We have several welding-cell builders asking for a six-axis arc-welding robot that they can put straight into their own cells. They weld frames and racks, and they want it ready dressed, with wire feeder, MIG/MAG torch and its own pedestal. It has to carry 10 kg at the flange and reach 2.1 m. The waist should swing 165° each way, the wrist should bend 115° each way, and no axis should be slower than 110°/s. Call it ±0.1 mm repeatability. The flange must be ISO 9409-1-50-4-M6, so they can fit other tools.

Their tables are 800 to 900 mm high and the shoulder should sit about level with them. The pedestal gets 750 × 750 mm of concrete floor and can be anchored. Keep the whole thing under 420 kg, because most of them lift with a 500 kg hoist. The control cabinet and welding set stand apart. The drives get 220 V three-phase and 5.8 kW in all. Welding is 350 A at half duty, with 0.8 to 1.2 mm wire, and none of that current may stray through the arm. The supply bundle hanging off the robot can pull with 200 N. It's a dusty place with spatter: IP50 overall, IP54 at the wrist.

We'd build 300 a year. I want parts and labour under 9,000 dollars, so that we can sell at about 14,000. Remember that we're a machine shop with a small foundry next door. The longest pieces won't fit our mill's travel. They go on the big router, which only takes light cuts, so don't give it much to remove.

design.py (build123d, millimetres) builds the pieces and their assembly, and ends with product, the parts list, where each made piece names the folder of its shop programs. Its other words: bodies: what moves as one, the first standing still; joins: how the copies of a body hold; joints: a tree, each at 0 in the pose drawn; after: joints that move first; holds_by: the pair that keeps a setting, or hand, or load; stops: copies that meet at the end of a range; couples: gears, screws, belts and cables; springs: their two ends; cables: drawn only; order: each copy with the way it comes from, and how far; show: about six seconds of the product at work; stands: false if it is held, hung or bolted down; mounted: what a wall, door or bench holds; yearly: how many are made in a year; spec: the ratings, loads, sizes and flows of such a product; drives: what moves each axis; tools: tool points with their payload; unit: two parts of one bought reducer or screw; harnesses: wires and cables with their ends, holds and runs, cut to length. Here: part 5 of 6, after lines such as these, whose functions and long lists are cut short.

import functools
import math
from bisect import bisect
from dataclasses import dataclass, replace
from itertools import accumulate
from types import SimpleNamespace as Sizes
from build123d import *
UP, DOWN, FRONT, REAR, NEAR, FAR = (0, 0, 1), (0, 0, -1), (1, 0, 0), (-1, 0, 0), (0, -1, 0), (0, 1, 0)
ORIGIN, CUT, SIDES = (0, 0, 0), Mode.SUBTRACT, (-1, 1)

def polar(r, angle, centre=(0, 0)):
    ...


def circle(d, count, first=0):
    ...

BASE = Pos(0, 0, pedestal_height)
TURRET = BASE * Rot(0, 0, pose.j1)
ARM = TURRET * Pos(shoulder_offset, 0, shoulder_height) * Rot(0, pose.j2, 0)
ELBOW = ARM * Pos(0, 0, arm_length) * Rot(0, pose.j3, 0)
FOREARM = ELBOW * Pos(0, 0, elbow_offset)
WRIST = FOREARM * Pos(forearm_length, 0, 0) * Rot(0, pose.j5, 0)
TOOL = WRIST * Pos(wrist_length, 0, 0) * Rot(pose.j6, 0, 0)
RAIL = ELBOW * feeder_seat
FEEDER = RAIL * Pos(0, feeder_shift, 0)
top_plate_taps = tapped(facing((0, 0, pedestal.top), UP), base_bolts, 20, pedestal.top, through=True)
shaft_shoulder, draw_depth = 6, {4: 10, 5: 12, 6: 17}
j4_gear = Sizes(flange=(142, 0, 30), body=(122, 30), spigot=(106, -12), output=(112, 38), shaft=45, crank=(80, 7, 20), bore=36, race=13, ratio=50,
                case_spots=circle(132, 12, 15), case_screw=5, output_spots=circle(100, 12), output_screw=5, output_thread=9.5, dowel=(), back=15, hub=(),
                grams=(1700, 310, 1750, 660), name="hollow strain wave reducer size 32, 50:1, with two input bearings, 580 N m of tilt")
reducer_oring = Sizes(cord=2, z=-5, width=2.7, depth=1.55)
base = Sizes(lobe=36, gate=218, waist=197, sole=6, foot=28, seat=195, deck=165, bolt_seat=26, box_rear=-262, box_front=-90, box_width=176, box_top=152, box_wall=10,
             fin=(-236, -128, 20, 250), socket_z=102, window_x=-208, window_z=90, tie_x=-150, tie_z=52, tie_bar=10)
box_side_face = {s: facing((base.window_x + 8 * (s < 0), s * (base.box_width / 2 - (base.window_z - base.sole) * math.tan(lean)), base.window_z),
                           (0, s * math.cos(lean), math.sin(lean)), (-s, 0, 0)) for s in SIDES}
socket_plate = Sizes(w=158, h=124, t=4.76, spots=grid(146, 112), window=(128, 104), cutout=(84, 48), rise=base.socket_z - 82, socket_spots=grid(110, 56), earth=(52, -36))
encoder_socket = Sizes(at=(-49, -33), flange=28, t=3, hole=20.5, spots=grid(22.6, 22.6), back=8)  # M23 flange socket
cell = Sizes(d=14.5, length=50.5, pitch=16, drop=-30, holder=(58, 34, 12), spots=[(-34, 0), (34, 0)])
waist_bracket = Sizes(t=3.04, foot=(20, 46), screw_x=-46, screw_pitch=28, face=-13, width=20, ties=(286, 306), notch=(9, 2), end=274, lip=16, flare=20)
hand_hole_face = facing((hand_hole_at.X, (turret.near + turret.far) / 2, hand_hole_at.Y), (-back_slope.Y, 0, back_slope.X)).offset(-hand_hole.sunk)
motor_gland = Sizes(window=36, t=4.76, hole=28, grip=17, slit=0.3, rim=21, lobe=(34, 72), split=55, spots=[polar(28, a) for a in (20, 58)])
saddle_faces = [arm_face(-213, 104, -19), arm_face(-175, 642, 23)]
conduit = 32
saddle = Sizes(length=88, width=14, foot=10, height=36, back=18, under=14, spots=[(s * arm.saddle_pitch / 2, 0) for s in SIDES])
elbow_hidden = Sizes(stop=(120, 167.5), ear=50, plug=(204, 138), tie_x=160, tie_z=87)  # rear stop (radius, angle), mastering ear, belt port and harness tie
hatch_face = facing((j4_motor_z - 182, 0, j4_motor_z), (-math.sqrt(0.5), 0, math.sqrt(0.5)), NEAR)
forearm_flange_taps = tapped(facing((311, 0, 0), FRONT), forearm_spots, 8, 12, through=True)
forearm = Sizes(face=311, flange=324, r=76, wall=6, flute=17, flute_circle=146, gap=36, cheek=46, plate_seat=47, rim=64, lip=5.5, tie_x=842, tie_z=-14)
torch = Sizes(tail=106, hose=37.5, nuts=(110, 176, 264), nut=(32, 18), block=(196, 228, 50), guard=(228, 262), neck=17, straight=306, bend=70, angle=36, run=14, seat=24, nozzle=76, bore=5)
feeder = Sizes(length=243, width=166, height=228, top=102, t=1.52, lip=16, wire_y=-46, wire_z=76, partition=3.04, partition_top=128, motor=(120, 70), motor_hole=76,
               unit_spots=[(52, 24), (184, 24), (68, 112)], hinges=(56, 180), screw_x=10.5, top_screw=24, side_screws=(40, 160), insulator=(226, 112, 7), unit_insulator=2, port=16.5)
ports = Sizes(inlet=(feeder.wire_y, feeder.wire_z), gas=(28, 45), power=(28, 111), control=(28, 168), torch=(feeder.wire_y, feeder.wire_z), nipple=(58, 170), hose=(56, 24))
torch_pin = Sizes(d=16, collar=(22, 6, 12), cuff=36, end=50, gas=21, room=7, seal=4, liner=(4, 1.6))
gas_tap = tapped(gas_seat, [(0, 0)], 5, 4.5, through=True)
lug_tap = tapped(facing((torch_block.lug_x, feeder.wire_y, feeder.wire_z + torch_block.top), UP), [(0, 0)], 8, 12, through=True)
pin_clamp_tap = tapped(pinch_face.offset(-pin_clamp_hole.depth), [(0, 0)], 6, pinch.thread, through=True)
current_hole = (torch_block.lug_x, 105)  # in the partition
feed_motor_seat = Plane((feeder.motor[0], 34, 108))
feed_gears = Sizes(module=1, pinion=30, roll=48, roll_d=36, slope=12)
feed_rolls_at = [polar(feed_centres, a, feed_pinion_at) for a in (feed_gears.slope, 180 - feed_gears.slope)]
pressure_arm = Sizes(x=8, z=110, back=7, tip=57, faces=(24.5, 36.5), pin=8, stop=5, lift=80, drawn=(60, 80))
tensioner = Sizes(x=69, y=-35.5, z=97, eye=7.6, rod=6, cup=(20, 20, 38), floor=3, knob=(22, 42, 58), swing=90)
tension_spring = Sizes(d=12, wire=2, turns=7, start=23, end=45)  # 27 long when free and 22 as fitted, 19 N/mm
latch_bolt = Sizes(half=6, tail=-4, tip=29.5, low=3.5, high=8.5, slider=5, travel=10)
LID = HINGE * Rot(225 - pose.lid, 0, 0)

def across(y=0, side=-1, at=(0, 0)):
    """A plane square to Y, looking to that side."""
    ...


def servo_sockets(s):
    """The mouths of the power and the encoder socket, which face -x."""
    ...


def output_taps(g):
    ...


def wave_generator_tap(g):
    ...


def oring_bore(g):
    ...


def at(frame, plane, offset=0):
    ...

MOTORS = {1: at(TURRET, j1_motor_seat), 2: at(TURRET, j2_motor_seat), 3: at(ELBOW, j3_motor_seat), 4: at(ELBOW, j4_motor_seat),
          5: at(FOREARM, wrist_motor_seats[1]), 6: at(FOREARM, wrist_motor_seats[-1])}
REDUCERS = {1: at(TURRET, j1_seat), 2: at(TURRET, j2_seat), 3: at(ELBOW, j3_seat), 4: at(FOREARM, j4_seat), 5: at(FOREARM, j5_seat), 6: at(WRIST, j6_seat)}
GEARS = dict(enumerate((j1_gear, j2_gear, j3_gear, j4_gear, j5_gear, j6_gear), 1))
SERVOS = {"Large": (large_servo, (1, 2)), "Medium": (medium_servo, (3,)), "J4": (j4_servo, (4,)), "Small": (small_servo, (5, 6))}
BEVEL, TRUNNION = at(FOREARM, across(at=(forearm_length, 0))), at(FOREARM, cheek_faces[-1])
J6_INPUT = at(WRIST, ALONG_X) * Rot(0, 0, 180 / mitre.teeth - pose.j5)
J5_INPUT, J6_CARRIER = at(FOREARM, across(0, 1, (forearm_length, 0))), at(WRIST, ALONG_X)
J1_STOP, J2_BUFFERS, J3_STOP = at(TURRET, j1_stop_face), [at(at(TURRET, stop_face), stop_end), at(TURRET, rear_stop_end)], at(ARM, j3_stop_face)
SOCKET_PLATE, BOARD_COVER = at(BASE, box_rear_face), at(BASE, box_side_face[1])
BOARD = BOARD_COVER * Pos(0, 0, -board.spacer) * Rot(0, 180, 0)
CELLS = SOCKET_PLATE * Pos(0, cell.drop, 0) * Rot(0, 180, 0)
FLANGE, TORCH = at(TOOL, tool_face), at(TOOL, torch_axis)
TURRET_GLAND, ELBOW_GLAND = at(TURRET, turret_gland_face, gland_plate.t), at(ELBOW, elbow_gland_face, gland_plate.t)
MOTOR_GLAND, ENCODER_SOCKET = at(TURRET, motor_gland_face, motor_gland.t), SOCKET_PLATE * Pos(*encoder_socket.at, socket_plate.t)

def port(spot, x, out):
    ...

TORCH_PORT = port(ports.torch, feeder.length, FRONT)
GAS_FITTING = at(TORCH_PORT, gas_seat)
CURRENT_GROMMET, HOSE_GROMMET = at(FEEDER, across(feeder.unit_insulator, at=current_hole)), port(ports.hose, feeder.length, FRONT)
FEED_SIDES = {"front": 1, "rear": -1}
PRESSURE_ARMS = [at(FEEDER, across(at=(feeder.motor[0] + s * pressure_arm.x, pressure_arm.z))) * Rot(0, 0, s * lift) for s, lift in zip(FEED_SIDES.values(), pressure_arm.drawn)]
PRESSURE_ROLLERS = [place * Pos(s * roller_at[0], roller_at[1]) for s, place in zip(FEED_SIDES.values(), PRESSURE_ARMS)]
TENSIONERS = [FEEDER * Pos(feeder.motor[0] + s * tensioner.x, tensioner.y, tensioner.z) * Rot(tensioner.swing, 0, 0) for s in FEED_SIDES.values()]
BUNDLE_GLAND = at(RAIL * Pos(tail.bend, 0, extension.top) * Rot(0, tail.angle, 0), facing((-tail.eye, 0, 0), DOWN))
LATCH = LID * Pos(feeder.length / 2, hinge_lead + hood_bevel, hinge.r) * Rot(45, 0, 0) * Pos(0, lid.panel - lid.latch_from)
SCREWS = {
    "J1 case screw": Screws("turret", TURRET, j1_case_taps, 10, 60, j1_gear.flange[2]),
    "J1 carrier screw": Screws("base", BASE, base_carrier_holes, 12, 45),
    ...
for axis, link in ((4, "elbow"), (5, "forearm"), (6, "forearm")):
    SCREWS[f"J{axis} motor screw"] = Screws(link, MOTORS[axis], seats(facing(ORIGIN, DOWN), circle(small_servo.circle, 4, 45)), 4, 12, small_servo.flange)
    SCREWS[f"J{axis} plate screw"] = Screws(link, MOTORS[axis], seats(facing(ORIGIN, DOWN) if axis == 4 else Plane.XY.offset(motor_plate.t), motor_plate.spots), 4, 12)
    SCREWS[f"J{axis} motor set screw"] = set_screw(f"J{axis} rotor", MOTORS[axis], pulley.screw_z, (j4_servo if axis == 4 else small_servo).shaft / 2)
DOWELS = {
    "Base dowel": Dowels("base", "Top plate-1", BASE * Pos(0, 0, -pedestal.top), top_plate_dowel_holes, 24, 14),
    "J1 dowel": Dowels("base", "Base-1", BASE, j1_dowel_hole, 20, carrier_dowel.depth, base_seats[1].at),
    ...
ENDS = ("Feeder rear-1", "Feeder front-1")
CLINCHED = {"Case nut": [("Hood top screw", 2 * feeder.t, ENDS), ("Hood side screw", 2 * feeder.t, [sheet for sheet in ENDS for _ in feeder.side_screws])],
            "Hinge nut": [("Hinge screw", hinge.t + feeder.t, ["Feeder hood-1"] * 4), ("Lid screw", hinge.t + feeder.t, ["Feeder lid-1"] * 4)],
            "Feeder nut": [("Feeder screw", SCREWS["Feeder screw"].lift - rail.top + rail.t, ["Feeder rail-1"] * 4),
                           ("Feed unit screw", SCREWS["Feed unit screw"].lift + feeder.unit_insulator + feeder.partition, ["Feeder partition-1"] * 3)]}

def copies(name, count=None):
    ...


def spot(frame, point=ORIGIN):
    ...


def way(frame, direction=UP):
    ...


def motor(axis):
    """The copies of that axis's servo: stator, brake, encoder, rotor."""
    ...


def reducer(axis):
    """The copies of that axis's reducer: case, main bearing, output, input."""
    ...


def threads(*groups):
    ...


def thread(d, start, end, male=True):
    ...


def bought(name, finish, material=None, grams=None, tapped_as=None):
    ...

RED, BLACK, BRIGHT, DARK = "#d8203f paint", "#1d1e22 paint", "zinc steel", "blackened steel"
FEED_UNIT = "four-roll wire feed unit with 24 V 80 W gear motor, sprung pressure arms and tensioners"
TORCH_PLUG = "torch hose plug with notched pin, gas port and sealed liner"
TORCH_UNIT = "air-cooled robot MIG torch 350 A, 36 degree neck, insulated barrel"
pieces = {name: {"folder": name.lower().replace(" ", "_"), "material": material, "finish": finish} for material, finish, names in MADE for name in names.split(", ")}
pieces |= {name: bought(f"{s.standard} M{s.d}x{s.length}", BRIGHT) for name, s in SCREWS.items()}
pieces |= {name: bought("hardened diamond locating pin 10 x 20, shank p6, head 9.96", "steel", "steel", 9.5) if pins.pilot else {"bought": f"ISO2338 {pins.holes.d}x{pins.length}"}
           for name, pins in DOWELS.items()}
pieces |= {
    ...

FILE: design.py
    **{name: bought(FEED_UNIT, finish, material, grams) for name, finish, material, grams in (
        ("Front pressure arm", "aluminium", "aluminium", 50), ("Rear pressure arm", "aluminium", "aluminium", 50), ("Pressure roller", BRIGHT, "steel", 110),
        ("Tension rod", "chrome", "steel", 45), ("Tension cup", "black plastic", "steel", 20), ("Tensioner spring", "steel", "spring steel", 6.5))},
    "Wire inlet": bought("insulated wire conduit coupling M16", "chrome", "brass", 70, thread(16, 0, -14)),
    "Power socket": bought("insulated welding current bulkhead terminal M16, 350 A", "black plastic", "brass", 120, thread(16, 0, -14)),
    "Control socket": bought("panel socket M12 power, 4 pins 12 A, M16 thread", "chrome", "brass", 30, thread(16, 0, -14)),
    "Gas nipple": bought("bulkhead gas nipple M16", "brass", "brass", 60, thread(16, 0, -14)),  # spare, for a torch with an outside gas hose
    "Gas valve": bought("gas solenoid valve 24 V 6 W", "black plastic", "brass", 130, thread(16, 0, -14)),
    "Torch socket": bought("flanged torch socket block with pinch clamp for a 16 mm pin, 350 A", "brass", "brass", 240, threads(lug_tap, pin_clamp_tap)),
    "Gas fitting": bought("push-in fitting M5 for 6 mm hose", "brass", "brass", 5, thread(5, 0, -3.5)),
    "Torch plug": bought(TORCH_PLUG, "brass", "brass", 160, threads(gas_tap)), "Plug cuff": bought(TORCH_PLUG, "dark grey plastic", "PA6", 22),
    "Torch liner": bought(TORCH_PLUG, "steel", "steel", 8), "Liner O-ring": bought(TORCH_PLUG, "black rubber", "rubber NBR", 0.04),
    **{name: bought(TORCH_UNIT, finish, material, grams) for name, finish, material, grams in (
        ("Torch body", "aluminium", "brass", 420), ("Torch nut", "brass", "brass", 45), ("Torch guard", "dark grey plastic", "PA6", 25), ("Torch neck", "black plastic", "copper", 170),
        ("Torch sleeve", "#2b2320 plastic", "phenolic laminate", 20), ("Neck screw", DARK, "steel", 5.5),
        ("Hose cuff", "black plastic", "PA6", 14), ("Nozzle seat", "brass", "brass", 35), ("Gas nozzle", "chrome", "copper", 70), ("Contact tip", "copper", "copper", 45))},
}
pieces["Top plate"]["threads"] = threads(top_plate_taps)
pieces["J4 input bearing"] = bought(j4_gear.name, "steel", "steel", 40)
for size, (s, axes) in SERVOS.items():
    for part, finish, grams in zip(("stator", "rotor", "brake", "encoder"), (BLACK, "steel", BLACK, "black plastic"), s.grams):
        pieces[f"{size} servo {part}"] = bought(s.name, finish, "steel", grams, thread(s.draw, s.reach, s.reach - draw_depth[s.draw], False) if part == "rotor" else None)
for axis, g in GEARS.items():
    for k, (name, grams) in enumerate(zip(reducer(axis), g.grams)):
        pieces[name[:-2]] = bought(g.name, DARK if k == 0 and axis > 1 else "steel", "steel", grams, threads(output_taps(g)) if k == 2 else None)
    if g.hub:
        pieces[f"J{axis} wave generator"]["threads"] = threads(wave_generator_tap(g))
    if axis < 4:
        pieces[f"J{axis} O-ring"] = bought(f"ORING {oring_bore(g)}x{reducer_oring.cord}", "black rubber", "rubber NBR")

TORCH_PARTS = ["Torch body-1", "Torch sleeve-1", "Neck screw-1", *copies("Torch nut", 3), "Hose cuff-1", "Torch guard-1", "Torch neck-1", "Nozzle seat-1", "Gas nozzle-1", "Contact tip-1"]
PLUG_PARTS = ["Torch plug-1", "Plug cuff-1", "Torch liner-1", "Liner O-ring-1"]
FEED_PARTS = ["Feed unit-1", "Feed pinion-1", "Front pressure arm-1", "Rear pressure arm-1",
              *(copy for name in ("Feed roll", "Pressure roller", "Tension rod", "Tension cup", "Tensioner spring") for copy in copies(name, 2))]
SLEEVE_GLANDS = copies("Sleeve gland", 4)
GUSSETS = copies("Short gusset", 4) + copies("Long gusset", 4)
bodies = {
    "base": ["Floor plate-1", "Base-1", reducer(1)[2], "Drain O-ring-1"],
    "turret": ["Turret-1", *reducer(1)[:2], *reducer(2)[:2], *motor(1)[:3], *motor(2)[:3], "J1 O-ring-1", "J2 O-ring-1", "J1 lip seal-1", "Gear bearing outer-1", "Waist bracket-1",
               "J1 stop pin-1", "J1 buffer-1", "Buffer washer-1", "J2 stop bar-1", *copies("J2 buffer", 2), *copies("Buffer sleeve", 2), *copies("Large pilot O-ring", 2),
               "Turret gland plate-1", "Turret cover-1", *SLEEVE_GLANDS[:2], *copies("Motor gland", 2), "Gland insert-1"],
    "upper arm": ["Upper arm-1", reducer(2)[2], reducer(3)[2], *copies("Hub O-ring", 2), *copies("Conduit saddle", 2), "J3 stop pin-1", "J3 buffer-1", "Toothed washer-5"],
    "elbow": ["Elbow-1", *reducer(3)[:2], *reducer(4)[:2], *motor(3)[:3], *motor(4)[:3], "J3 O-ring-1", "Elbow ring-1", "Motor cap-1", "Elbow hatch-1", "Elbow gland plate-1", *SLEEVE_GLANDS[2:],
              "J4 collar-1", "J4 lip seal-1", "J4 input bearing-1", "Motor plate-1", "J4 belt-1", "Feeder rail-1", "Extension rail-1", "Bundle bracket-1", *copies("Rail nut", 4),
              "Feeder insulator-1", "Small pilot O-ring-1", "Bundle gland-1", "Bend guard-1", "Gland nut-1", "Unit insulator-1", "Gas fitting-1", *copies("Case nut", 6), *copies("Hinge nut", 4),
              *copies("Feeder nut", 7), *copies("Insulating bush", 7), *copies("Feeder washer", 7),
              "Feeder floor-1", "Feeder rear-1", "Feeder front-1", "Feeder partition-1", "Feeder hood-1", *copies("Hinge leaf", 2),
              "Lid bumper-1", "Feed unit-1", "Feed motor-1", "Wire inlet-1", "Power socket-1", "Control socket-1", "Gas nipple-1", "Gas valve-1", *copies("Panel nut", 5),
              "Torch socket-1", "Lug washer-1", "Torch grommet-1", "Current grommet-1", "Hose grommet-1", *PLUG_PARTS],
    "forearm": ["Forearm-1", reducer(4)[2], "J4 input bearing-2", "Forearm flange-1", "J4 cable tube-1", *reducer(5)[:2], *motor(5)[:3], *motor(6)[:3], "Motor plate-2", "Motor plate-3",
                "J5 belt-1", "J6 belt-1", *copies("Wrist cover", 2), "Trunnion-1", "J5 input cap-1", "J5 cap O-ring-1", "Wrist bearing inner-1", *copies("Shaft bearing outer", 4)],
    "wrist": ["Wrist body-1", reducer(5)[2], *reducer(6)[:2], "Wrist bearing outer-1", "J6 input carrier-1", "Shaft bearing outer-5", "Nose bearing outer-1", "J5 output O-ring-1", "J6 O-ring-1"],
    "tool": ["Tool flange-1", reducer(6)[2], "Torch adapter-1", "Torch bracket-1", "Torch clamp-1", "Clamp cap-1", *TORCH_PARTS],
    "J1 input": [reducer(1)[3], "Gear bearing inner-1"], "J1 rotor": [motor(1)[3], "J1 pinion-1", "Pinion washer-1"],
    "J2 rotor": [motor(2)[3], reducer(2)[3]], "J3 rotor": [motor(3)[3], reducer(3)[3]],
    "J4 input": [reducer(4)[3], "J4 pulley-1"], "J4 rotor": [motor(4)[3], "J4 motor pulley-1"],
    "J5 input": ["J5 input shaft-1", reducer(5)[3], "J5 pulley-1", "J5 key-1", "Pulley shim-1", "Belt guide-3", "Shaft bearing inner-3", "Shaft bearing inner-4"],
    "J5 rotor": [motor(5)[3], "Motor pulley-1", "Belt guide-1"],
    "J6 input": ["J6 input shaft-1", reducer(6)[3], "Mitre gear-2", "Gear shim-2", "Shaft bearing inner-5", "Nose bearing inner-1"], "J6 rotor": [motor(6)[3], "Motor pulley-2", "Belt guide-2"],
    "bevel shaft": ["Bevel shaft-1", "Bevel key-1", "Mitre gear-1", "Gear shim-1", "Motor pulley-3", *copies("Shaft bearing inner", 2)],
    "lid": ["Feeder lid-1", "Lid latch-1", *copies("Hinge wing", 2), *copies("Hinge nut", 8)[4:]], "latch bolt": ["Latch bolt-1"], "feed pinion": ["Feed pinion-1"],
}

for k, side in enumerate(FEED_SIDES, 1):
    bodies |= {f"{side} roll": [f"Feed roll-{k}"], f"{side} pressure arm": [f"{side.title()} pressure arm-1"], f"{side} roller": [f"Pressure roller-{k}"],
               f"{side} tensioner": [f"Tension rod-{k}", f"Tensioner spring-{k}"], f"{side} cup": [f"Tension cup-{k}"]}
for name, s in (SCREWS | DOWELS).items():
    bodies[s.body] += copies(name)


def joint(name, parent, child, frame, axis=UP, limits=None, drawn=0):
    return {"name": name, "type": "hinge", "on": parent, "moves": child, "at": spot(frame), "axis": way(frame, axis)} | ({"range": [v - drawn for v in limits]} if limits else {})


def feed_joints(k, side):
    """A feed roll, with the pressure arm, roller and tensioner over it."""
    arm_name, shut = f"{side} pressure arm", pressure_arm.drawn[k]
    return [
        joint(f"{side} roll", "elbow", f"{side} roll", at(FEEDER, across(-30, at=feed_rolls_at[k]))),
        joint(arm_name, "elbow", arm_name, PRESSURE_ARMS[k] * Pos(0, 0, 30), (0, 0, -FEED_SIDES[side]), (shut - pressure_arm.lift, shut)) | {"holds_by": [*bodies[arm_name], "Feed unit-1"]},
        joint(f"{side} roller", arm_name, f"{side} roller", PRESSURE_ROLLERS[k] * Pos(0, 0, -feeder.wire_y)),
        joint(f"{side} tensioner", "elbow", f"{side} tensioner", TENSIONERS[k], REAR, (0, tensioner.swing)) | {"holds_by": [f"Tension rod-{k + 1}", "Feed unit-1"], "after": {arm_name: shut}},
        joint(f"{side} cup", f"{side} tensioner", f"{side} cup", TENSIONERS[k] * Pos(0, 0, tension_spring.start), UP, (0, tensioner.knob[1] - tensioner.cup[2])) | {"type": "slide"},
    ]


def feeding(turns):
    """The pinion's turns, with the pressure rollers running on the wire."""
    return {"wire feed": 360 * turns} | {f"{side} roller": 360 * turns * feed_gears.pinion / feed_gears.roll for side in FEED_SIDES}


def put(names, frame=None, direction=UP, travel=150):
    return {"put": [names] if isinstance(names, str) else names} | ({"from": way(frame, direction), "travel": travel} if frame else {})


def steer(name, frame, *moves):
    return {"put": [name], "path": [way(frame, move) for move in moves]}


def drive(*names):
    return [put(copies(name), SCREWS[name].places[0], UP, SCREWS[name].length + 20) for name in names]


def press_in(*names):
    return [put(copies(name), DOWELS[name].places[0], UP, DOWELS[name].length) for name in names]


def bearing(name, k, frame, direction, travel=40):
    return put([f"{name} bearing {ring}-{k}" for ring in ("inner", "outer")], frame, direction, travel)


def group(name, *steps):
    return {"group": name, "steps": list(steps)}


def wound(name):
    # An endless belt is bent over the free end of each pulley with its motor slid in, and tensioned in the plate's slots
    return {"put": [name], "in_place": "wound"}


def sealed_reducer(axis, *more):
    return group(f"J{axis} reducer", put(reducer(axis)), put(f"J{axis} O-ring-1", REDUCERS[axis], DOWN, 80), *more)


def belt_motor(axis):
    return group(f"J{axis} motor", put(motor(axis)), put(f"Motor plate-{axis - 3}", MOTORS[axis], UP, 40), *drive(f"J{axis} motor screw"),
                 put(bodies[f"J{axis} rotor"][1], MOTORS[axis], UP, 40), *drive(f"J{axis} motor set screw"))


# The robot is built and wired on a stand that holds its four feet and leaves the base open from below
robot_steps = [
    sealed_reducer(1, bearing("Gear", 1, BASE, UP)), group("J1 tube", put("J1 cable tube-1"), put("Small pilot O-ring-2", BASE, UP, 180)),
    group("base", put("Base-1"), *press_in("J1 dowel"), put("Drain O-ring-1", BASE, UP, 30), put(copies("Toothed washer", 4)[1:], BASE, REAR, 60),
          *drive("Base earth screw", "J1 drain plug")),
    group("waist", put("Turret-1"), put("J1 lip seal-1", BASE, DOWN), put("J1 stop pin-1", BASE, DOWN), *press_in("Stop bar dowel"),
          put("@J1 reducer", BASE, DOWN), *drive("J1 case screw"), put("J1 buffer-1", BASE, DOWN), put("Buffer washer-1", BASE, DOWN), *drive("J1 buffer screw"),
          put("@J1 tube", BASE, DOWN, 200), put("@base", BASE, DOWN), *drive("J1 carrier screw")),
    put("@waist"), *drive("J1 grease plug", "J1 level plug", "J2 grease plug"),
    sealed_reducer(2), put("@J2 reducer", TURRET, NEAR), *drive("J2 case screw"), put("Large pilot O-ring-2", TURRET, FAR, 220), put(motor(2), TURRET, FAR, 220), *drive("J2 motor screw", "J2 draw screw"),
    group("J1 motor", put(motor(1)), put("J1 pinion-1", MOTORS[1], UP, 70), put("Pinion washer-1", MOTORS[1]), *drive("Pinion screw")),
    put("Large pilot O-ring-1", BASE, UP, 40), put("@J1 motor", BASE, UP, 380), *drive("J1 motor screw"),
    put("J2 stop bar-1", TURRET, NEAR), *drive("Stop bar screw"), put(copies("J2 buffer", 2), TURRET, NEAR),
    *(put(f"Buffer sleeve-{k}", place, UP, 50) for k, place in enumerate(J2_BUFFERS, 1)), *drive("Front buffer screw", "Rear buffer screw"),
    group("J3 stop", put("J3 stop pin-1"), put("J3 buffer-1", J3_STOP, DOWN, 60)),
    group("upper arm", put("Upper arm-1"), put("@J3 stop", J3_STOP), *press_in("J2 dowel", "J3 dowel"), put(copies("Hub O-ring", 2), ARM, FAR, 40),
          put("Toothed washer-5", ARM, NEAR), *drive("Arm earth screw")),
    put("@upper arm", ARM, NEAR), *drive("J2 carrier screw"),
    sealed_reducer(3), belt_motor(4),
    group("J4 flange", put("Forearm flange-1"), *press_in("Forearm dowel"), put("J4 cable tube-1", ELBOW, REAR, 50)),
    group("J4 unit", put(reducer(4) + copies("J4 input bearing", 2)), put("J4 pulley-1", ELBOW, REAR, 40), *drive("J4 input set screw")),
    # The J4 belt is hung on the motor's pulley through the elbow's open front; the reducer's pulley then enters its loop, free end first
    group("elbow", put("Elbow-1"), *press_in("Collar dowel"), put("@J3 reducer", ELBOW, NEAR), *drive("J3 case screw", "J3 grease plug"), put("Elbow ring-1", ELBOW, NEAR),
          *drive("Elbow ring screw"), put("Small pilot O-ring-1", ELBOW, FAR, 220), put(motor(3), ELBOW, FAR, 220), *drive("J3 motor screw", "J3 draw screw"),
          put("@J4 motor", ELBOW, REAR, 340), *drive("J4 plate screw"), wound("J4 belt-1"), put("J4 collar-1", ELBOW, FRONT), put("@J4 unit", ELBOW, FRONT),
          *drive("J4 case screw", "J4 belt plug", "J4 gauge plug"), put("J4 lip seal-1", ELBOW, FRONT, 40), put("@J4 flange", ELBOW, FRONT), *drive("J4 output screw")),
    put("@elbow", ARM, FAR), put(copies("J3 carrier screw")[1:-1], ARM, NEAR, 55), *drive("Arm grease plug"),  # the two lowest screws follow the upper saddle
    # A shaft takes its first bearing on the bench and slides into its housing; the second is pressed on by its inner ring
    group("bevel shaft", put("Bevel shaft-1"), bearing("Shaft", 1, BEVEL, UP, 50), put("Gear shim-1", BEVEL, DOWN, 30), put("Mitre gear-1", BEVEL, DOWN, 30), *drive("Bevel gear set screw")),
    group("trunnion", put("Trunnion-1"), *drive("J5 mastering plug"), bearing("Wrist", 1, TRUNNION, DOWN), put("@bevel shaft", TRUNNION, DOWN, 70), bearing("Shaft", 2, TRUNNION, UP),
          put("Bevel key-1", BEVEL, FRONT, 50), put("Motor pulley-3", TRUNNION, UP, 40), *drive("Bevel pulley set screw")),
    group("J5 input", put("J5 input shaft-1"), bearing("Shaft", 3, J5_INPUT, UP), put("J5 input cap-1", J5_INPUT, UP, 40), bearing("Shaft", 4, J5_INPUT, UP),
          put(reducer(5)[3], J5_INPUT, DOWN, 30), *drive("J5 hub set screw"), put("Pulley shim-1", J5_INPUT, UP, 30), put("J5 key-1", J5_INPUT, FRONT, 50),
          put("J5 pulley-1", J5_INPUT, UP, 40), put("Belt guide-3", J5_INPUT, UP, 20), *drive("J5 pulley screw"), put("J5 cap O-ring-1", J5_INPUT, DOWN, 30)),
    group("J6 input", put("J6 input shaft-1"), bearing("Shaft", 5, J6_INPUT, UP, 60), put("J6 input carrier-1", J6_INPUT, UP, 60), bearing("Nose", 1, J6_INPUT, UP),
          put(reducer(6)[3], J6_INPUT, UP, 30), put("Gear shim-2", J6_INPUT, DOWN, 30), put("Mitre gear-2", J6_INPUT, DOWN, 30), *drive("J6 hub set screw", "J6 input set screw")),
    belt_motor(5), belt_motor(6),
    group("wrist body", put("Wrist body-1"), put("J5 output O-ring-1", WRIST, FAR, 30), put("J6 O-ring-1", WRIST, FRONT, 30),
          *(put(name, place, UP, 30) for name, place in zip(copies("Wrist grease plug"), SCREWS["Wrist grease plug"].places))),
    group("tool flange", put("Tool flange-1"), *press_in("Tool dowel")),
    group("forearm", put("Forearm-1"), *press_in("Trunnion dowel"), put("@wrist body", FOREARM, FRONT), put(reducer(5)[:3], FOREARM, FAR), put("@J5 input", FOREARM, FAR),
          *drive("J5 case screw", "J5 output screw", "J5 flush screw"), put("@trunnion", FOREARM, NEAR), *drive("Trunnion screw"), put("@J6 input", WRIST, FRONT),
          *drive("J6 carrier screw"), put(reducer(6)[:3], WRIST, FRONT), *drive("J6 case screw"), put("@tool flange", FLANGE), *drive("J6 output screw")),
    put("@forearm", FOREARM, FRONT), *(steer(name, FOREARM, (45, 0, 0), (0, y, z)) for name, (_, y, z) in zip(copies("Forearm screw"), forearm_flange_taps.at)),
    put("Turret gland plate-1", TURRET_GLAND, UP, 20), *drive("Turret plate screw"), put("Elbow gland plate-1", ELBOW_GLAND), *drive("Elbow plate screw"),
    # The harnesses are laid now. The arm's goes in at the turret's hand hole: one end down the 52 tube, the motor plugs out by their window, and the elbow's
    # small housings one by one through the plates' bare 30.5 holes. It is tied to the waist bracket outside the hand hole, and the two are lowered together.
    steer("Waist bracket-1", TURRET, (0, 0, 30), (5, 0, 0), (0, 0, 62), (-28, 0, 0), (0, 0, 150)), put(copies("Waist bracket screw"), TURRET),
    *(step for k, (face, name, side) in enumerate(zip(saddle_faces, ("Lower", "Upper"), SIDES), 1)
      for step in (steer(f"Conduit saddle-{k}", at(ARM, face), (0, 0, -1), (0, side * 55, 1), (0, 0, 100)), *drive(f"{name} saddle screw"))),
    put(copies("J3 carrier screw")[::7], ARM, NEAR, 55),
    # All three glands are split, and close round the laid harness
    group("motor gland", put("Gland insert-1"), put("Motor gland-1", MOTOR_GLAND, FAR, 30), put("Motor gland-2", MOTOR_GLAND, NEAR, 30)),
    put("@motor gland", MOTOR_GLAND, UP, 20), *drive("Motor gland screw"),
    *(step for k, place in enumerate((TURRET_GLAND, ELBOW_GLAND), 1)
      for step in (group(f"sleeve gland {k}", put(f"Sleeve gland-{2 * k - 1}"), put(f"Sleeve gland-{2 * k}", place, NEAR, 30)), put(f"@sleeve gland {k}", place, UP, 20))),
    put("Turret cover-1", at(TURRET, hand_hole_face), UP, 40), *drive("Turret cover screw"),
    put("@J5 motor", FOREARM, FAR), *drive("J5 plate screw"), put("@J6 motor", FOREARM, NEAR), *drive("J6 plate screw"), wound("J5 belt-1"), wound("J6 belt-1"),
    put("Belt guide-1", MOTORS[5]), put("Belt guide-2", MOTORS[6]), *drive("J5 guide screw", "J6 guide screw"),
    group("socket plate", put("Socket plate-1"), put("Base socket-1", SOCKET_PLATE, UP, 40), *drive("Socket screw"), put("Cell holder-1", CELLS, UP, 40), *drive("Cell holder screw"),
          put("Encoder socket-1", SOCKET_PLATE, UP, 40), put("Toothed washer-1", SOCKET_PLATE, DOWN, 30), *drive("Encoder socket screw", "Plate earth screw"),
          put(copies("Encoder cell", 2), CELLS, UP, 30)),
    group("board cover", put("Board cover-1"), put(copies("Board spacer", 4), BOARD, UP, 20), put("Encoder board-1", BOARD, UP, 20), *drive("Board screw")),
    put("@socket plate", SOCKET_PLATE), *drive("Socket plate screw"), put("@board cover", BOARD_COVER, UP, 40), *drive("Board cover screw"),
    put("Rating plate-1", at(BASE, box_side_face[-1]), UP, 30), *drive("Rating plate screw"), put("Socket cap-1", SOCKET_PLATE, UP, 30),
    put("Motor cap-1", ELBOW, FAR), *drive("Motor cap screw"), put("Elbow hatch-1", at(ELBOW, hatch_face)), *drive("Hatch screw"),
    # The wrist covers are bedded in silicone for IP54; the bead is left out
    put("Wrist cover-1", FOREARM, NEAR), *drive("Near cover screw"), put("Wrist cover-2", FOREARM, FAR), *drive("Far cover screw"),
    # The J1 loop is dressed and greased from below, and watched over a full swing. Then the base cover is bedded in silicone; the bead is left out
    put("Base cover-1", BASE, DOWN), *drive("Base cover screw"),
]
order = [
    put("Floor plate-1"), put("Foot plate-1", BASE), put("Column-1", BASE), put(GUSSETS, BASE, UP, 320), put("Top plate-1", BASE),
    put(copies("Anchor stud", 4), BASE, UP, 50), put(copies("Anchor washer", 4), BASE, UP, 50), put(copies("Anchor nut", 4), BASE, UP, 50),
    group("robot", *robot_steps),
    *press_in("Base dowel"), put("@robot", BASE),
    *(step for k, name in enumerate(copies("Levelling foot", 3) + ["Wide levelling foot-1"], 1)
      for step in (group(f"base bolt {k}", put(name), put(f"Base nut-{k}", BASE, DOWN, 180)), put(f"@base bolt {k}", BASE, UP, 160))),
    group("rails", put("Feeder rail-1"), put(copies("Feeder nut", 4), RAIL, DOWN, 30), put("Extension rail-1", RAIL, DOWN), put("Bundle bracket-1", RAIL),
          *drive("Extension screw", "Bundle bracket screw"), put(copies("Rail nut", 4), RAIL, DOWN, 40), put("Bundle gland-1", BUNDLE_GLAND), put("Gland nut-1", BUNDLE_GLAND, DOWN, 30),
          put("Bend guard-1", BUNDLE_GLAND)),
    put("@rails", RAIL), *drive("Rail screw"), put("Feeder insulator-1", RAIL),
    *(group(f"case end {k}", put(sheet), put(f"Case nut-{k}", RAIL, DOWN, 20), put(copies("Case nut", 2 * k + 2)[-2:], RAIL, NEAR, 20)) for k, sheet in enumerate(ENDS, 1)),
    group("feeder case", put("Feeder floor-1"), put("Feeder partition-1", RAIL), put(copies("Feeder nut", 7)[4:], RAIL, FAR, 20), put("@case end 1", RAIL, REAR), put("@case end 2", RAIL, FRONT)),
    put("@feeder case", RAIL), put(copies("Insulating bush", 4), RAIL, UP, 20), put(copies("Feeder washer", 4), RAIL, UP, 20), *drive("Feeder screw"),
    put(["Wire inlet-1", "Power socket-1", "Control socket-1"], RAIL, REAR, 40), put(copies("Panel nut", 3), RAIL, FRONT, 30),
    put(["Gas nipple-1", "Gas valve-1"], RAIL, FRONT, 40), put(["Panel nut-4", "Panel nut-5"], RAIL, REAR, 30),
    put(["Torch grommet-1", "Hose grommet-1"], RAIL, FRONT, 20), put("Current grommet-1", RAIL, NEAR, 20),
    group("feed unit", put(FEED_PARTS), put("Feed motor-1", RAIL), *drive("Feed motor screw"), put("Torch socket-1", RAIL, FRONT), *drive("Torch socket screw"),
          put("Lug washer-1", RAIL), *drive("Lug screw")),
    put("Unit insulator-1", RAIL, NEAR, 200), put("@feed unit", RAIL, NEAR, 200), put(copies("Insulating bush", 7)[4:], RAIL, NEAR, 80),
    put(copies("Feeder washer", 7)[4:], RAIL, NEAR, 80), *drive("Feed unit screw"),
    put(PLUG_PARTS, RAIL, FRONT), *drive("Torch pin screw"), put("Gas fitting-1", RAIL, DOWN, 30),
    group("hood", put("Feeder hood-1"), put(copies("Hinge nut", 4), RAIL, DOWN, 20), put("Lid bumper-1", RAIL), put(copies("Hinge leaf", 2), RAIL), *drive("Hinge screw")),
    group("lid", put(["Lid latch-1", "Latch bolt-1"]), put("Feeder lid-1", LATCH, UP, 40) | {"aside": {"Latch bolt-1": way(LATCH, (0, -latch_bolt.travel, 0))}},
          put(copies("Hinge nut", 8)[4:], LID, UP, 20), put(copies("Hinge wing", 2), LID, DOWN), *drive("Lid screw")),
    put("@hood", RAIL, UP, 250), *drive("Hood top screw", "Hood side screw"), put("@lid", RAIL, FRONT, 300),
    # The torch mount's pins are pressed on the bench, so that no pressing force goes through the wrist's bearings and gears
    group("torch adapter", put("Torch adapter-1"), *press_in("Bracket dowel")), group("torch bracket", put("Torch bracket-1"), *press_in("Clamp dowel")),
    group("torch clamp", put("Torch clamp-1"), *press_in("Torch key")),
    put("@torch adapter", FLANGE), *drive("Adapter screw"), put("@torch bracket", FLANGE), *drive("Bracket screw"),
    put("@torch clamp", TOOL), *drive("Clamp foot screw"), put(TORCH_PARTS, TOOL), put("Clamp cap-1", TOOL), *drive("Clamp screw"),
]

# Supply. Drives, brake relays, the 24 V supply and the stop circuit, whose contactors cut the drives and drop all brakes, stand in a cabinet of their own.
# 220 V three-phase from six servo drives, through the base socket and harness "Arm": J1 and J2 9.9 A (30 peak), J3 5.7 A (17), J4 2.6 A (7.8),
# and on through harness "Wrist": J5 and J6 1.5 A (4.5). Each motor's earth bonds its link; the base and the upper arm have earth screws of their own.
# 24 V 2.8 A from the brake outputs, a pair for each brake in the same harness: J1 and J2 0.7 A, J3 0.5 A, J4 to J6 0.3 A.
# 5 V 0.7 A from the drives and 3.6 V from two cells, through the encoder socket, the encoder board and a screened cable to each absolute encoder.
# Every screen's drain wire has a pin; the board joins them, and they are earthed at the base and, through the encoder socket, at the drives.
# From the welding set, through harness "Welding supply": 24 V 5 A for the feed motor, 24 V 0.25 A for the gas valve, shielding gas, and 350 A of welding current at 50% duty (250 A without end).
# The work's return lead belongs to the welding set. The feeder's case is insulated from both the live feed unit and the earthed arm, so that no welding current strays through bearings or earth wires.


def end(copy, by, frame, point=ORIGIN, out=UP, **more):
    return {"on": copy, "by": by, "at": spot(frame, point), "out": way(frame, out), **more}


def hold(frame, point, along, **by):
    return {**by, "at": spot(frame, point), "along": way(frame, along)}


def led(frame, *points):
    return [spot(frame, p) for p in points]


def ring_end(screw_name, k, frame, out):
    """A ring terminal under the head of that screw."""
    place = SCREWS[screw_name].places[k - 1]
    return {"on": f"{screw_name}-{k}", "by": f"ring M{SCREWS[screw_name].d}", "at": spot(place), "out": way(frame, out), "row": way(place)}


def encoder_cable(axis, start, finish):
    cores = zip(("+5V", "GND", f"SD{axis}+", f"SD{axis}-", "VBAT", "GND", "SCREEN"), ("red", "black", "blue", "violet", "orange", "white", "drain"))
    return {"kind": "3x2x0.14+1x0.14 screened robot cable", "d": 5, "from": start, "to": finish, "cores": [[net, str(pin), str(pin), colour, 0.11] for pin, (net, colour) in enumerate(cores, 1)]}


POWER = {"Large": ("M17 7", "M12 8", "2 mm2", 9.9, 0.7), "Medium": ("Mini-Fit 2x3", "Micro-Fit 2x4", "0.75 mm2", 5.7, 0.5),
         "J4": ("Micro-Fit 2x3", "Nano-Fit 2x4", "0.5 mm2", 2.6, 0.3), "Small": ("Micro-Fit 2x3", "Nano-Fit 2x4", "0.5 mm2", 1.5, 0.3)}
PHASES = (("U", "brown"), ("V", "black"), ("W", "grey"))
arm_ends = {"power": end("Base socket-1", "screw", SOCKET_PLATE, (0, socket_plate.rise, socket_plate.t - 12), DOWN,
                         pins={str(k + 1): spot(SOCKET_PLATE, (8 * (k // 6) - 20, socket_plate.rise + 7 * (k % 6) - 17.5, socket_plate.t - 12)) for k in range(36)}),
            "base earth": ring_end("Base earth screw", 2, BASE, UP), "arm earth": ring_end("Arm earth screw", 1, ARM, (1, 0, -1))}
wrist_ends, arm_wires, wrist_wires, arm_cables, wrist_cables = {}, [], [], [], []
ELBOW_PLUGS = {"p5": (128, 10, 62), "s5": (128, 10, 46), "p6": (146, 10, 62), "s6": (146, 10, 46)}  # where the forearm is unplugged, behind the motor cap
for size, (s, axes) in SERVOS.items():
    plug, encoder_plug, gauge, amps, brake_amps = POWER[size]
    for axis in axes:
        stator, _, encoder, _ = motor(axis)
        label, in_forearm = {"keyed": f"lead length and label J{axis}"}, axis > 4
        for key, inline, copy, by, mouth in zip("me", "ps", (stator, encoder), (plug, encoder_plug), servo_sockets(s)):
            (wrist_ends if in_forearm else arm_ends)[f"{key}{axis}"] = end(copy, by, MOTORS[axis], mouth, REAR, row=way(MOTORS[axis]), **label)
            if in_forearm:
                name = f"{inline}{axis}"
                half = {"by": by, "body": "elbow", "at": spot(ELBOW, ELBOW_PLUGS[name]), "row": way(ELBOW, FRONT), **label}
                arm_ends[name], wrist_ends[name] = (half | {"out": way(ELBOW, out), "mates": f"{other}.{name}"} for out, other in ((NEAR, "Wrist"), (FAR, "Arm")))
        arm_ends[f"b{axis}"] = {"board": "Encoder board-1", "ref": f"J{axis}", **label}
        leads = [*((f"{phase}{axis}", f"{gauge} {colour}", amps) for phase, colour in PHASES), ("PE", f"{gauge} green-yellow", 0),
                 *((f"BRAKE{axis}{pole}", f"{0.5 if size == 'Large' else 0.25} mm2 {colour}", brake_amps) for pole, colour in (("+", "red"), ("-", "blue")))]
        power_end, signal_end = (f"{key}{axis}" for key in ("ps" if in_forearm else "me"))
        arm_cables.append(encoder_cable(axis, f"b{axis}", signal_end))
        if size == "Large":  # these two end outside the castings, so they are sheathed
            arm_cables.append({"kind": "4x2+2x0.5 PUR robot cable 600 V", "d": 8.8, "from": "power", "to": power_end,
                               "cores": [[net, str(6 * axis - 6 + pin), str(pin), kind, load] for pin, (net, kind, load) in enumerate(leads, 1)]})
        else:
            arm_wires += [[net, f"power.{6 * axis - 6 + pin}", f"{power_end}.{pin}", f"{kind} flex 600 V", load] for pin, (net, kind, load) in enumerate(leads, 1)]
        if in_forearm:
            wrist_cables.append(encoder_cable(axis, signal_end, f"e{axis}"))
            wrist_wires += [[net, f"{power_end}.{pin}", f"m{axis}.{pin}", f"{kind} flex 600 V", load] for pin, (net, kind, load) in enumerate(leads, 1)]
arm_wires.append(["PE", "base earth.1", "arm earth.1", "1.5 mm2 green-yellow flex"])

WIRED = copies("Elbow plate screw")[-1]
TO_J3, TO_J4 = [(68, -36, 130), (55, 25, 112)], [(68, -42, 130), (66, -22, 108)]
# Below J1 the cables lie loose and greased on the base cover, in a loop round the axis, which winds up and unwinds as the turret swings
J1_COIL = [(-100, -40, 66), *((*polar(r, angle), z) for r, angle, z in ((108, -110, 36), (108, -55, 32), (108, 0, 32), (104, 50, 34), (92, 100, 42), (72, 150, 60), (42, 195, 92), (8, 240, 135))),
           (0, 0, 190), (0, 0, 250)]
SADDLES = [at(ARM, face, -saddle.under - conduit / 2) for face in saddle_faces]
arm_harness = {
    "name": "Arm", "after": WIRED, "ends": arm_ends, "wires": arm_wires, "cables": arm_cables,
    "holds": {"base": hold(BASE, (base.tie_x, 0, base.tie_z + 20), FRONT, tie="Base-1"),
              **{name: hold(TURRET, (0, 0, z), UP, tie="Waist bracket-1", after="Waist bracket-1") for name, z in zip(("tongue", "waist"), waist_bracket.ties)},
              **{name: hold(frame, point, along, by=copy, after=copy) for name, frame, point, along, copy in (
                  ("motors", MOTOR_GLAND, (0, 0, -motor_gland.t / 2), UP, "Gland insert-1"), ("turret", TURRET_GLAND, (0, 0, 18), UP, "Sleeve gland-1"), ("lower", SADDLES[0], ORIGIN, FAR, "Conduit saddle-1"),
                  ("upper", SADDLES[1], ORIGIN, FAR, "Conduit saddle-2"), ("elbow", ELBOW_GLAND, (0, 0, 18), DOWN, "Sleeve gland-3"))}},
    "runs": [
        {"via": ["power", 150, *led(BASE, (-200, -38, 84)), "base"], "cover": "ties"}, ["base earth", 105, "base"],
        *([f"b{axis}", length, "base"] for axis, length in zip(MOTORS, (135, 148, 130, 145, 125, 140))),
        ["base", 860, *led(BASE, *J1_COIL), "tongue"], {"via": ["tongue", 20, "waist"], "cover": "tape"},
        {"via": ["waist", 175, *led(TURRET, (22, -8, 362), (62, -12, 368), (86, 14, 366)), "motors"], "cover": "braid"},
        ["motors", 220, *led(TURRET, (90, 120, 368), (94, 175, 395), (82, 194, 430)), "m1"],
        ["motors", 320, *led(TURRET, (90, 130, 366), (92, 205, 395), (92, 218, 440), (78, 200, 472)), "e1"],
        ["motors", 145, *led(TURRET, (91, 112, 380)), "m2"],
        ["motors", 195, *led(TURRET, (96, 120, 370), (98, 162, 398)), "e2"],
        {"via": ["waist", 137, *led(TURRET, (-3, -12, 372)), "turret"], "cover": "braid"},
        {"via": ["turret", 480, *led(TURRET, (-4, -120, 372), (24, -170, 345), (81, -195, 355), (127, -195, 414), (137, -175, 475), (130, -165, 545)), "lower"], "cover": "conduit 24"},
        ["lower", 165, "arm earth"],
        {"via": ["lower", 540, *led(ARM, (0, -190, 220), (0, -195, 380), (0, -170, 550)), "upper"], "cover": "braid"},
        {"via": ["upper", 400, *led(ELBOW, (4, -150, -40), (-13, -175, 3), (-19, -200, 57), (-2, -200, 105), (41, -170, 136), (73, -130, 146)), "elbow"], "cover": "conduit 24"},
        {"via": ["elbow", 265, *led(ELBOW, *TO_J3, (46, 72, 68)), "m3"], "cover": "braid"}, ["elbow", 295, *led(ELBOW, *TO_J3, (48, 56, 78), (46, 96, 60)), "e3"],
        {"via": ["elbow", 215, *led(ELBOW, *TO_J4, (100, -26, 92), (116, -34, 122)), "m4"], "cover": "braid"}, ["elbow", 245, *led(ELBOW, (62, -42, 140), (52, -5, 118), (78, -8, 92), (89, -34, 118)), "e4"],
        *(["elbow", 190, *led(ELBOW, (84, -48, 132), (108, -42, 90), (x, -28, z + 4)), name] for name, (x, _, z) in ELBOW_PLUGS.items()),
    ],
}
wrist_harness = {
    "name": "Wrist", "after": WIRED, "ends": wrist_ends, "wires": wrist_wires, "cables": wrist_cables,
    "holds": {"elbow": hold(ELBOW, (elbow_hidden.tie_x, 0, elbow_hidden.tie_z + 12), FRONT, tie="Elbow-1"), "forearm": hold(FOREARM, (forearm.tie_x, 0, forearm.tie_z + 12), FRONT, tie="Forearm-1")},
    "runs": [
        *([name, 200, *led(ELBOW, (x - 12, 52, z + 4), (92, 48, 76), (92, 10, 98)), "elbow"] for name, (x, _, z) in ELBOW_PLUGS.items()),
        {"via": ["elbow", 690, *led(ELBOW, (250, 0, 100), (330, 0, 100), (600, 0, 88)), "forearm"], "cover": "braid"},
        *(["forearm", 190, *led(FOREARM, (872, y / 3, -12), (908, y, -37), (970, y, -36)), name] for name, y in (("m5", 4), ("e5", -23))),
        *(["forearm", 112, *led(FOREARM, (872, y / 3, 8), (905, y, 31)), name] for name, y in (("m6", -4), ("e6", 23))),
    ],
}
DATA = [("+5V", "red", 0.7), ("GND", "black", 0.7), *((f"SD{axis}{pole}", colour, 0.05) for axis in MOTORS for pole, colour in (("+", "blue"), ("-", "violet"))), ("SCREEN", "drain", 0)]
FEEDER_NETS = [("FEED+", "red", 5), ("FEED-", "black", 5), ("GAS+", "brown", 0.25), ("GAS-", "blue", 0.25)]
SUPPLY_WAY = [[-370, 760, 250], [-310, 605, 80], [-280, 365, 80], [-280, 195, 240], [-300, 110, 465],  # slack loop behind the pedestal
              [-315, 100, 705], [-325, 100, 950], [-335, 85, 1190], [-335, 65, 1435], [-330, 40, 1680], [-305, 22, 1790]]
harnesses = [
    arm_harness, wrist_harness,
    {"name": "Encoder link", "after": "@socket plate",
     "ends": {"socket": end("Encoder socket-1", "screw", ENCODER_SOCKET, (0, 0, -encoder_socket.back), DOWN,
                            pins={str(pin): spot(ENCODER_SOCKET, (*p, -encoder_socket.back)) for pin, p in enumerate(circle(13, 11) + circle(6, 4), 1)}),
              "board": {"board": "Encoder board-1", "ref": "J7"}, "earth": ring_end("Base earth screw", 3, BASE, UP)},
     "runs": [["socket", 95, "board"], ["board", 105, "earth"]],
     "wires": [["SCREEN", f"board.{len(DATA) + 1}", "earth.1", "AWG22 black flex"]],
     "cables": [{"kind": "7x2x0.14+1x0.14 screened cable", "d": 5.2, "from": "socket", "to": "board",
                 "cores": [[net, str(pin), str(pin), colour, amps] for pin, (net, colour, amps) in enumerate(DATA, 1)]}]},
    *({"name": f"{name} earth", "after": step,
       "ends": {"socket": end("Base socket-1", "screw", SOCKET_PLATE, (36, socket_plate.rise + v, socket_plate.t - 12), DOWN), "stud": ring_end(f"{name} earth screw", 1, BASE, UP)},
       "runs": [["socket", length, "stud"]], "wires": [["PE", "socket.1", "stud.1", "2.5 mm2 green-yellow flex"]]}
      for name, step, v, length in (("Plate", "Plate earth screw-1", -16, 70), ("Base", WIRED, 16, 130))),
    {"name": "Cells", "after": "@socket plate",
     "ends": {"holder": end("Cell holder-1", "lead", CELLS, (cell.holder[0] / 2 - 2, 0, cell.holder[2]), UP, row=way(CELLS, FAR), pitch=5), "board": {"board": "Encoder board-1", "ref": "J8"}},
     "runs": [["holder", 100, "board"]],
     "wires": [[net, f"holder.{pin}", f"board.{pin}", f"AWG26 {'black' if net == 'GND' else 'red'}", 0.01] for pin, net in enumerate(("CELL1", "GND", "CELL2", "GND"), 1)]},
    {"name": "Welding supply",
     "ends": {"set": {"by": "open", "at": [-430, 760, 450], "out": [0.3, 0.2, -0.93]},
              "current": end("Power socket-1", "screw", port(ports.power, -30, REAR)), "gas": end("Gas valve-1", "fitting", port(ports.gas, feeder.t - 14, REAR)),
              "control": end("Control socket-1", "M12 power 4", port(ports.control, -14, REAR))},
     "holds": {"eye": hold(BUNDLE_GLAND, (0, 0, 11), DOWN, by="Bundle gland-1")},
     "runs": [{"via": ["set", 2600, *SUPPLY_WAY, "eye"], "cover": "conduit 30"},
              ["eye", 238, "current"], ["eye", 255, "gas"], ["eye", 248, "control"]],
     "wires": [["WELD+", "set.1", "current.1", "70 mm2 black silicone", 250]],
     "cables": [{"kind": "blue PU hose", "d": 8, "from": "set", "to": "gas"},
                {"kind": "4x0.75 grey robot cable", "d": 6.4, "from": "set", "to": "control", "cores": [[net, str(pin + 1), str(pin), colour, amps] for pin, (net, colour, amps) in enumerate(FEEDER_NETS, 1)]}]},
    {"name": "Feeder", "after": "Torch plug-1",
     "ends": {"control": end("Control socket-1", "solder", port(ports.control, 14, FRONT), row=way(RAIL), pitch=2.6),
              "motor": end("Feed motor-1", "lead", at(FEEDER, feed_motor_seat), (-29, 0, 83), REAR, row=way(RAIL, FAR), pitch=3),
              "valve": end("Gas valve-1", "spade 4.8", port(ports.gas, feeder.t, FRONT), (0, 26, 32), UP, row=way(RAIL, FAR), pitch=10)},
     "runs": [{"via": ["control", 85, "motor"], "cover": "twisted"}, {"via": ["control", 175, *led(FEEDER, (55, 55, 150), (72, 62, 105), (66, 40, 74)), "valve"], "cover": "twisted"}],
     "wires": [[net, f"control.{pin}", to, f"0.75 mm2 {colour} flex", amps] for pin, ((net, colour, amps), to) in enumerate(zip(FEEDER_NETS, ("motor.1", "motor.2", "valve.1", "valve.2")), 1)]},
    {"name": "Current link", "after": "Torch plug-1",
     "ends": {"socket": end("Power socket-1", "screw", port(ports.power, 14, FRONT)), "block": ring_end("Lug screw", 1, RAIL, FAR)},
     "runs": [["socket", 290, *led(FEEDER, (52, 38, 112), (88, 66, 114), (120, 73, 114), (165, 66, 112), (203, 38, 107), (current_hole[0], 4, current_hole[1])), "block"]],
     "wires": [["WELD+", "socket.1", "block.1", "70 mm2 red silicone", 250]]},
    {"name": "Gas link", "after": "Gas fitting-1",
     "ends": {"valve": end("Gas valve-1", "fitting", port(ports.gas, feeder.t + 34, FRONT)), "torch": end("Gas fitting-1", "fitting", GAS_FITTING, (0, 0, 17))},
     "holds": {"front": hold(HOSE_GROMMET, (0, 0, -feeder.t / 2), UP, by="Hose grommet-1")},
     "runs": [["valve", 225, *led(FEEDER, (68, 42, 38), (110, 62, 26), (180, 60, 24)), "front", 160, *led(FEEDER, (272, 42, 18), (279, 5, 10), (268, -32, 18)), "torch"]],
     "cables": [{"kind": "black PU hose", "d": 6, "from": "valve", "to": "torch"}]},
]


def liner(d, finish, start, points, finish_at):
    """A push liner from one fitting, through (body, point) pairs, to the other."""
    places = [Vector(p[1]) for p in (start, *points, finish_at)]
    between = [[body, p, list(((b - a).normalized() + (c - b).normalized()).normalized())] for (body, p), a, b, c in zip(points, places, places[1:], places[2:])]
    return {"d": d, "finish": finish, "through": [start, *between, finish_at]}


# The filler wire runs in two Bowden liners: from its drum beside the welding set to the feeder, and on to the torch.
HOSE_END = TORCH_PORT * Pos(0, 0, torch_pin.end)

cables = [
    liner(10, "black plastic", ["base", [-371, 790, 410], [0.15, -0.5, 0.85]],
          [("turret", [-239, 330, 1005]), ("upper arm", [-164, 130, 1202]), ("upper arm", [-145, 20, 1305]), ("upper arm", [-195, -30, 1362])]  # from the wire drum
          + [("upper arm", [x, y, z]) for x, y, z in ((-290, -40, 1392), (-442, -10, 1396), (-601, -10, 1373), (-792, -10, 1336), (-891, -10, 1350), (-928, -10, 1414))]
          + [("elbow", [x, -10, z]) for x, z in ((-885, 1520), (-752, 1660), (-538, 1800))] + [("elbow", [-310, -48, 1868]), ("elbow", [-155, -60, 1893])],
          ["elbow", spot(port(ports.inlet, -32, REAR)), way(RAIL, FRONT)]),
    liner(torch.hose, "black plastic", ["elbow", spot(HOSE_END), way(HOSE_END)],
          [("elbow", spot(FOREARM, p)) for p in ((414, -40, 192), (491, -50, 158), (577, -80, 73), (664, -105, -23), (757, -120, -85), (856, -125, -108))]
          + [("forearm", spot(FOREARM, p)) for p in ((974, -125, -98), (1071, -120, -77))] + [("wrist", spot(FOREARM, (1170, -92, -76)))],
          ["tool", spot(TORCH, (0, 0, torch.tail - 30)), way(TORCH)]),
]
THREADED = [{f"{side} pressure arm": shut for side, shut in zip(FEED_SIDES, pressure_arm.drawn)}, {f"{side} tensioner": tensioner.swing for side in FEED_SIDES}]
product = {
    "name": "Six-axis arc-welding robot, 10 kg at 2.1 m",
    "yearly": 300,
    "pieces": pieces,
    "bodies": bodies,
    "joins": [
        # MAG fillet welds in the pedestal; TIG stitch welds in the feeder case
        *([a, b, "weld"] for a, b in (("Foot plate-1", "Floor plate-1"), ("Column-1", "Foot plate-1"), ("Top plate-1", "Column-1"))),
        *([gusset, other, "weld"] for gusset in GUSSETS for other in ("Foot plate-1", "Column-1", "Top plate-1")),
        *([end, other, "weld"] for end in ("Feeder rear-1", "Feeder front-1") for other in ("Feeder floor-1", "Feeder partition-1")), ["Feeder partition-1", "Feeder floor-1", "weld"],
        ["J1 lip seal-1", "Turret-1", "press"], ["J4 lip seal-1", "J4 collar-1", "press"], ["J4 cable tube-1", "Forearm flange-1", "glue"],
        ["J1 stop pin-1", "Turret-1", "press"], ["J3 stop pin-1", "Upper arm-1", "press"],
        ["Bend guard-1", "Bundle gland-1", "press"], ["Socket cap-1", "Base socket-1", "press"],
        *([copy, pins.into, "press"] for name, pins in DOWELS.items() for copy in copies(name)),
        ["Gear bearing inner-1", "J1 centre gear-1", "press"], ["Wrist bearing inner-1", "Trunnion-1", "press"], ["Nose bearing inner-1", "J6 input shaft-1", "press"],
        *([f"Shaft bearing inner-{k}", f"{shaft} shaft-1", "press"] for k, shaft in enumerate(("Bevel", "Bevel", "J5 input", "J5 input", "J6 input"), 1)),
        ["Torch grommet-1", "Feeder front-1", "snap"], ["Hose grommet-1", "Feeder front-1", "snap"], ["Current grommet-1", "Feeder partition-1", "snap"],
        ["Torch clamp-1", "Torch sleeve-1", "clamp"], ["Clamp cap-1", "Torch sleeve-1", "clamp"], ["Lid bumper-1", "Feeder hood-1", "glue"], ["Lid latch-1", "Feeder lid-1", "snap"],
        *([f"{name}-{k}", sheet, "press"] for name, rows in CLINCHED.items() for k, sheet in enumerate((s for *_, sheets in rows for s in sheets), 1)),
        *([name, "Cell holder-1", "snap"] for name in copies("Encoder cell", 2)),
    ],
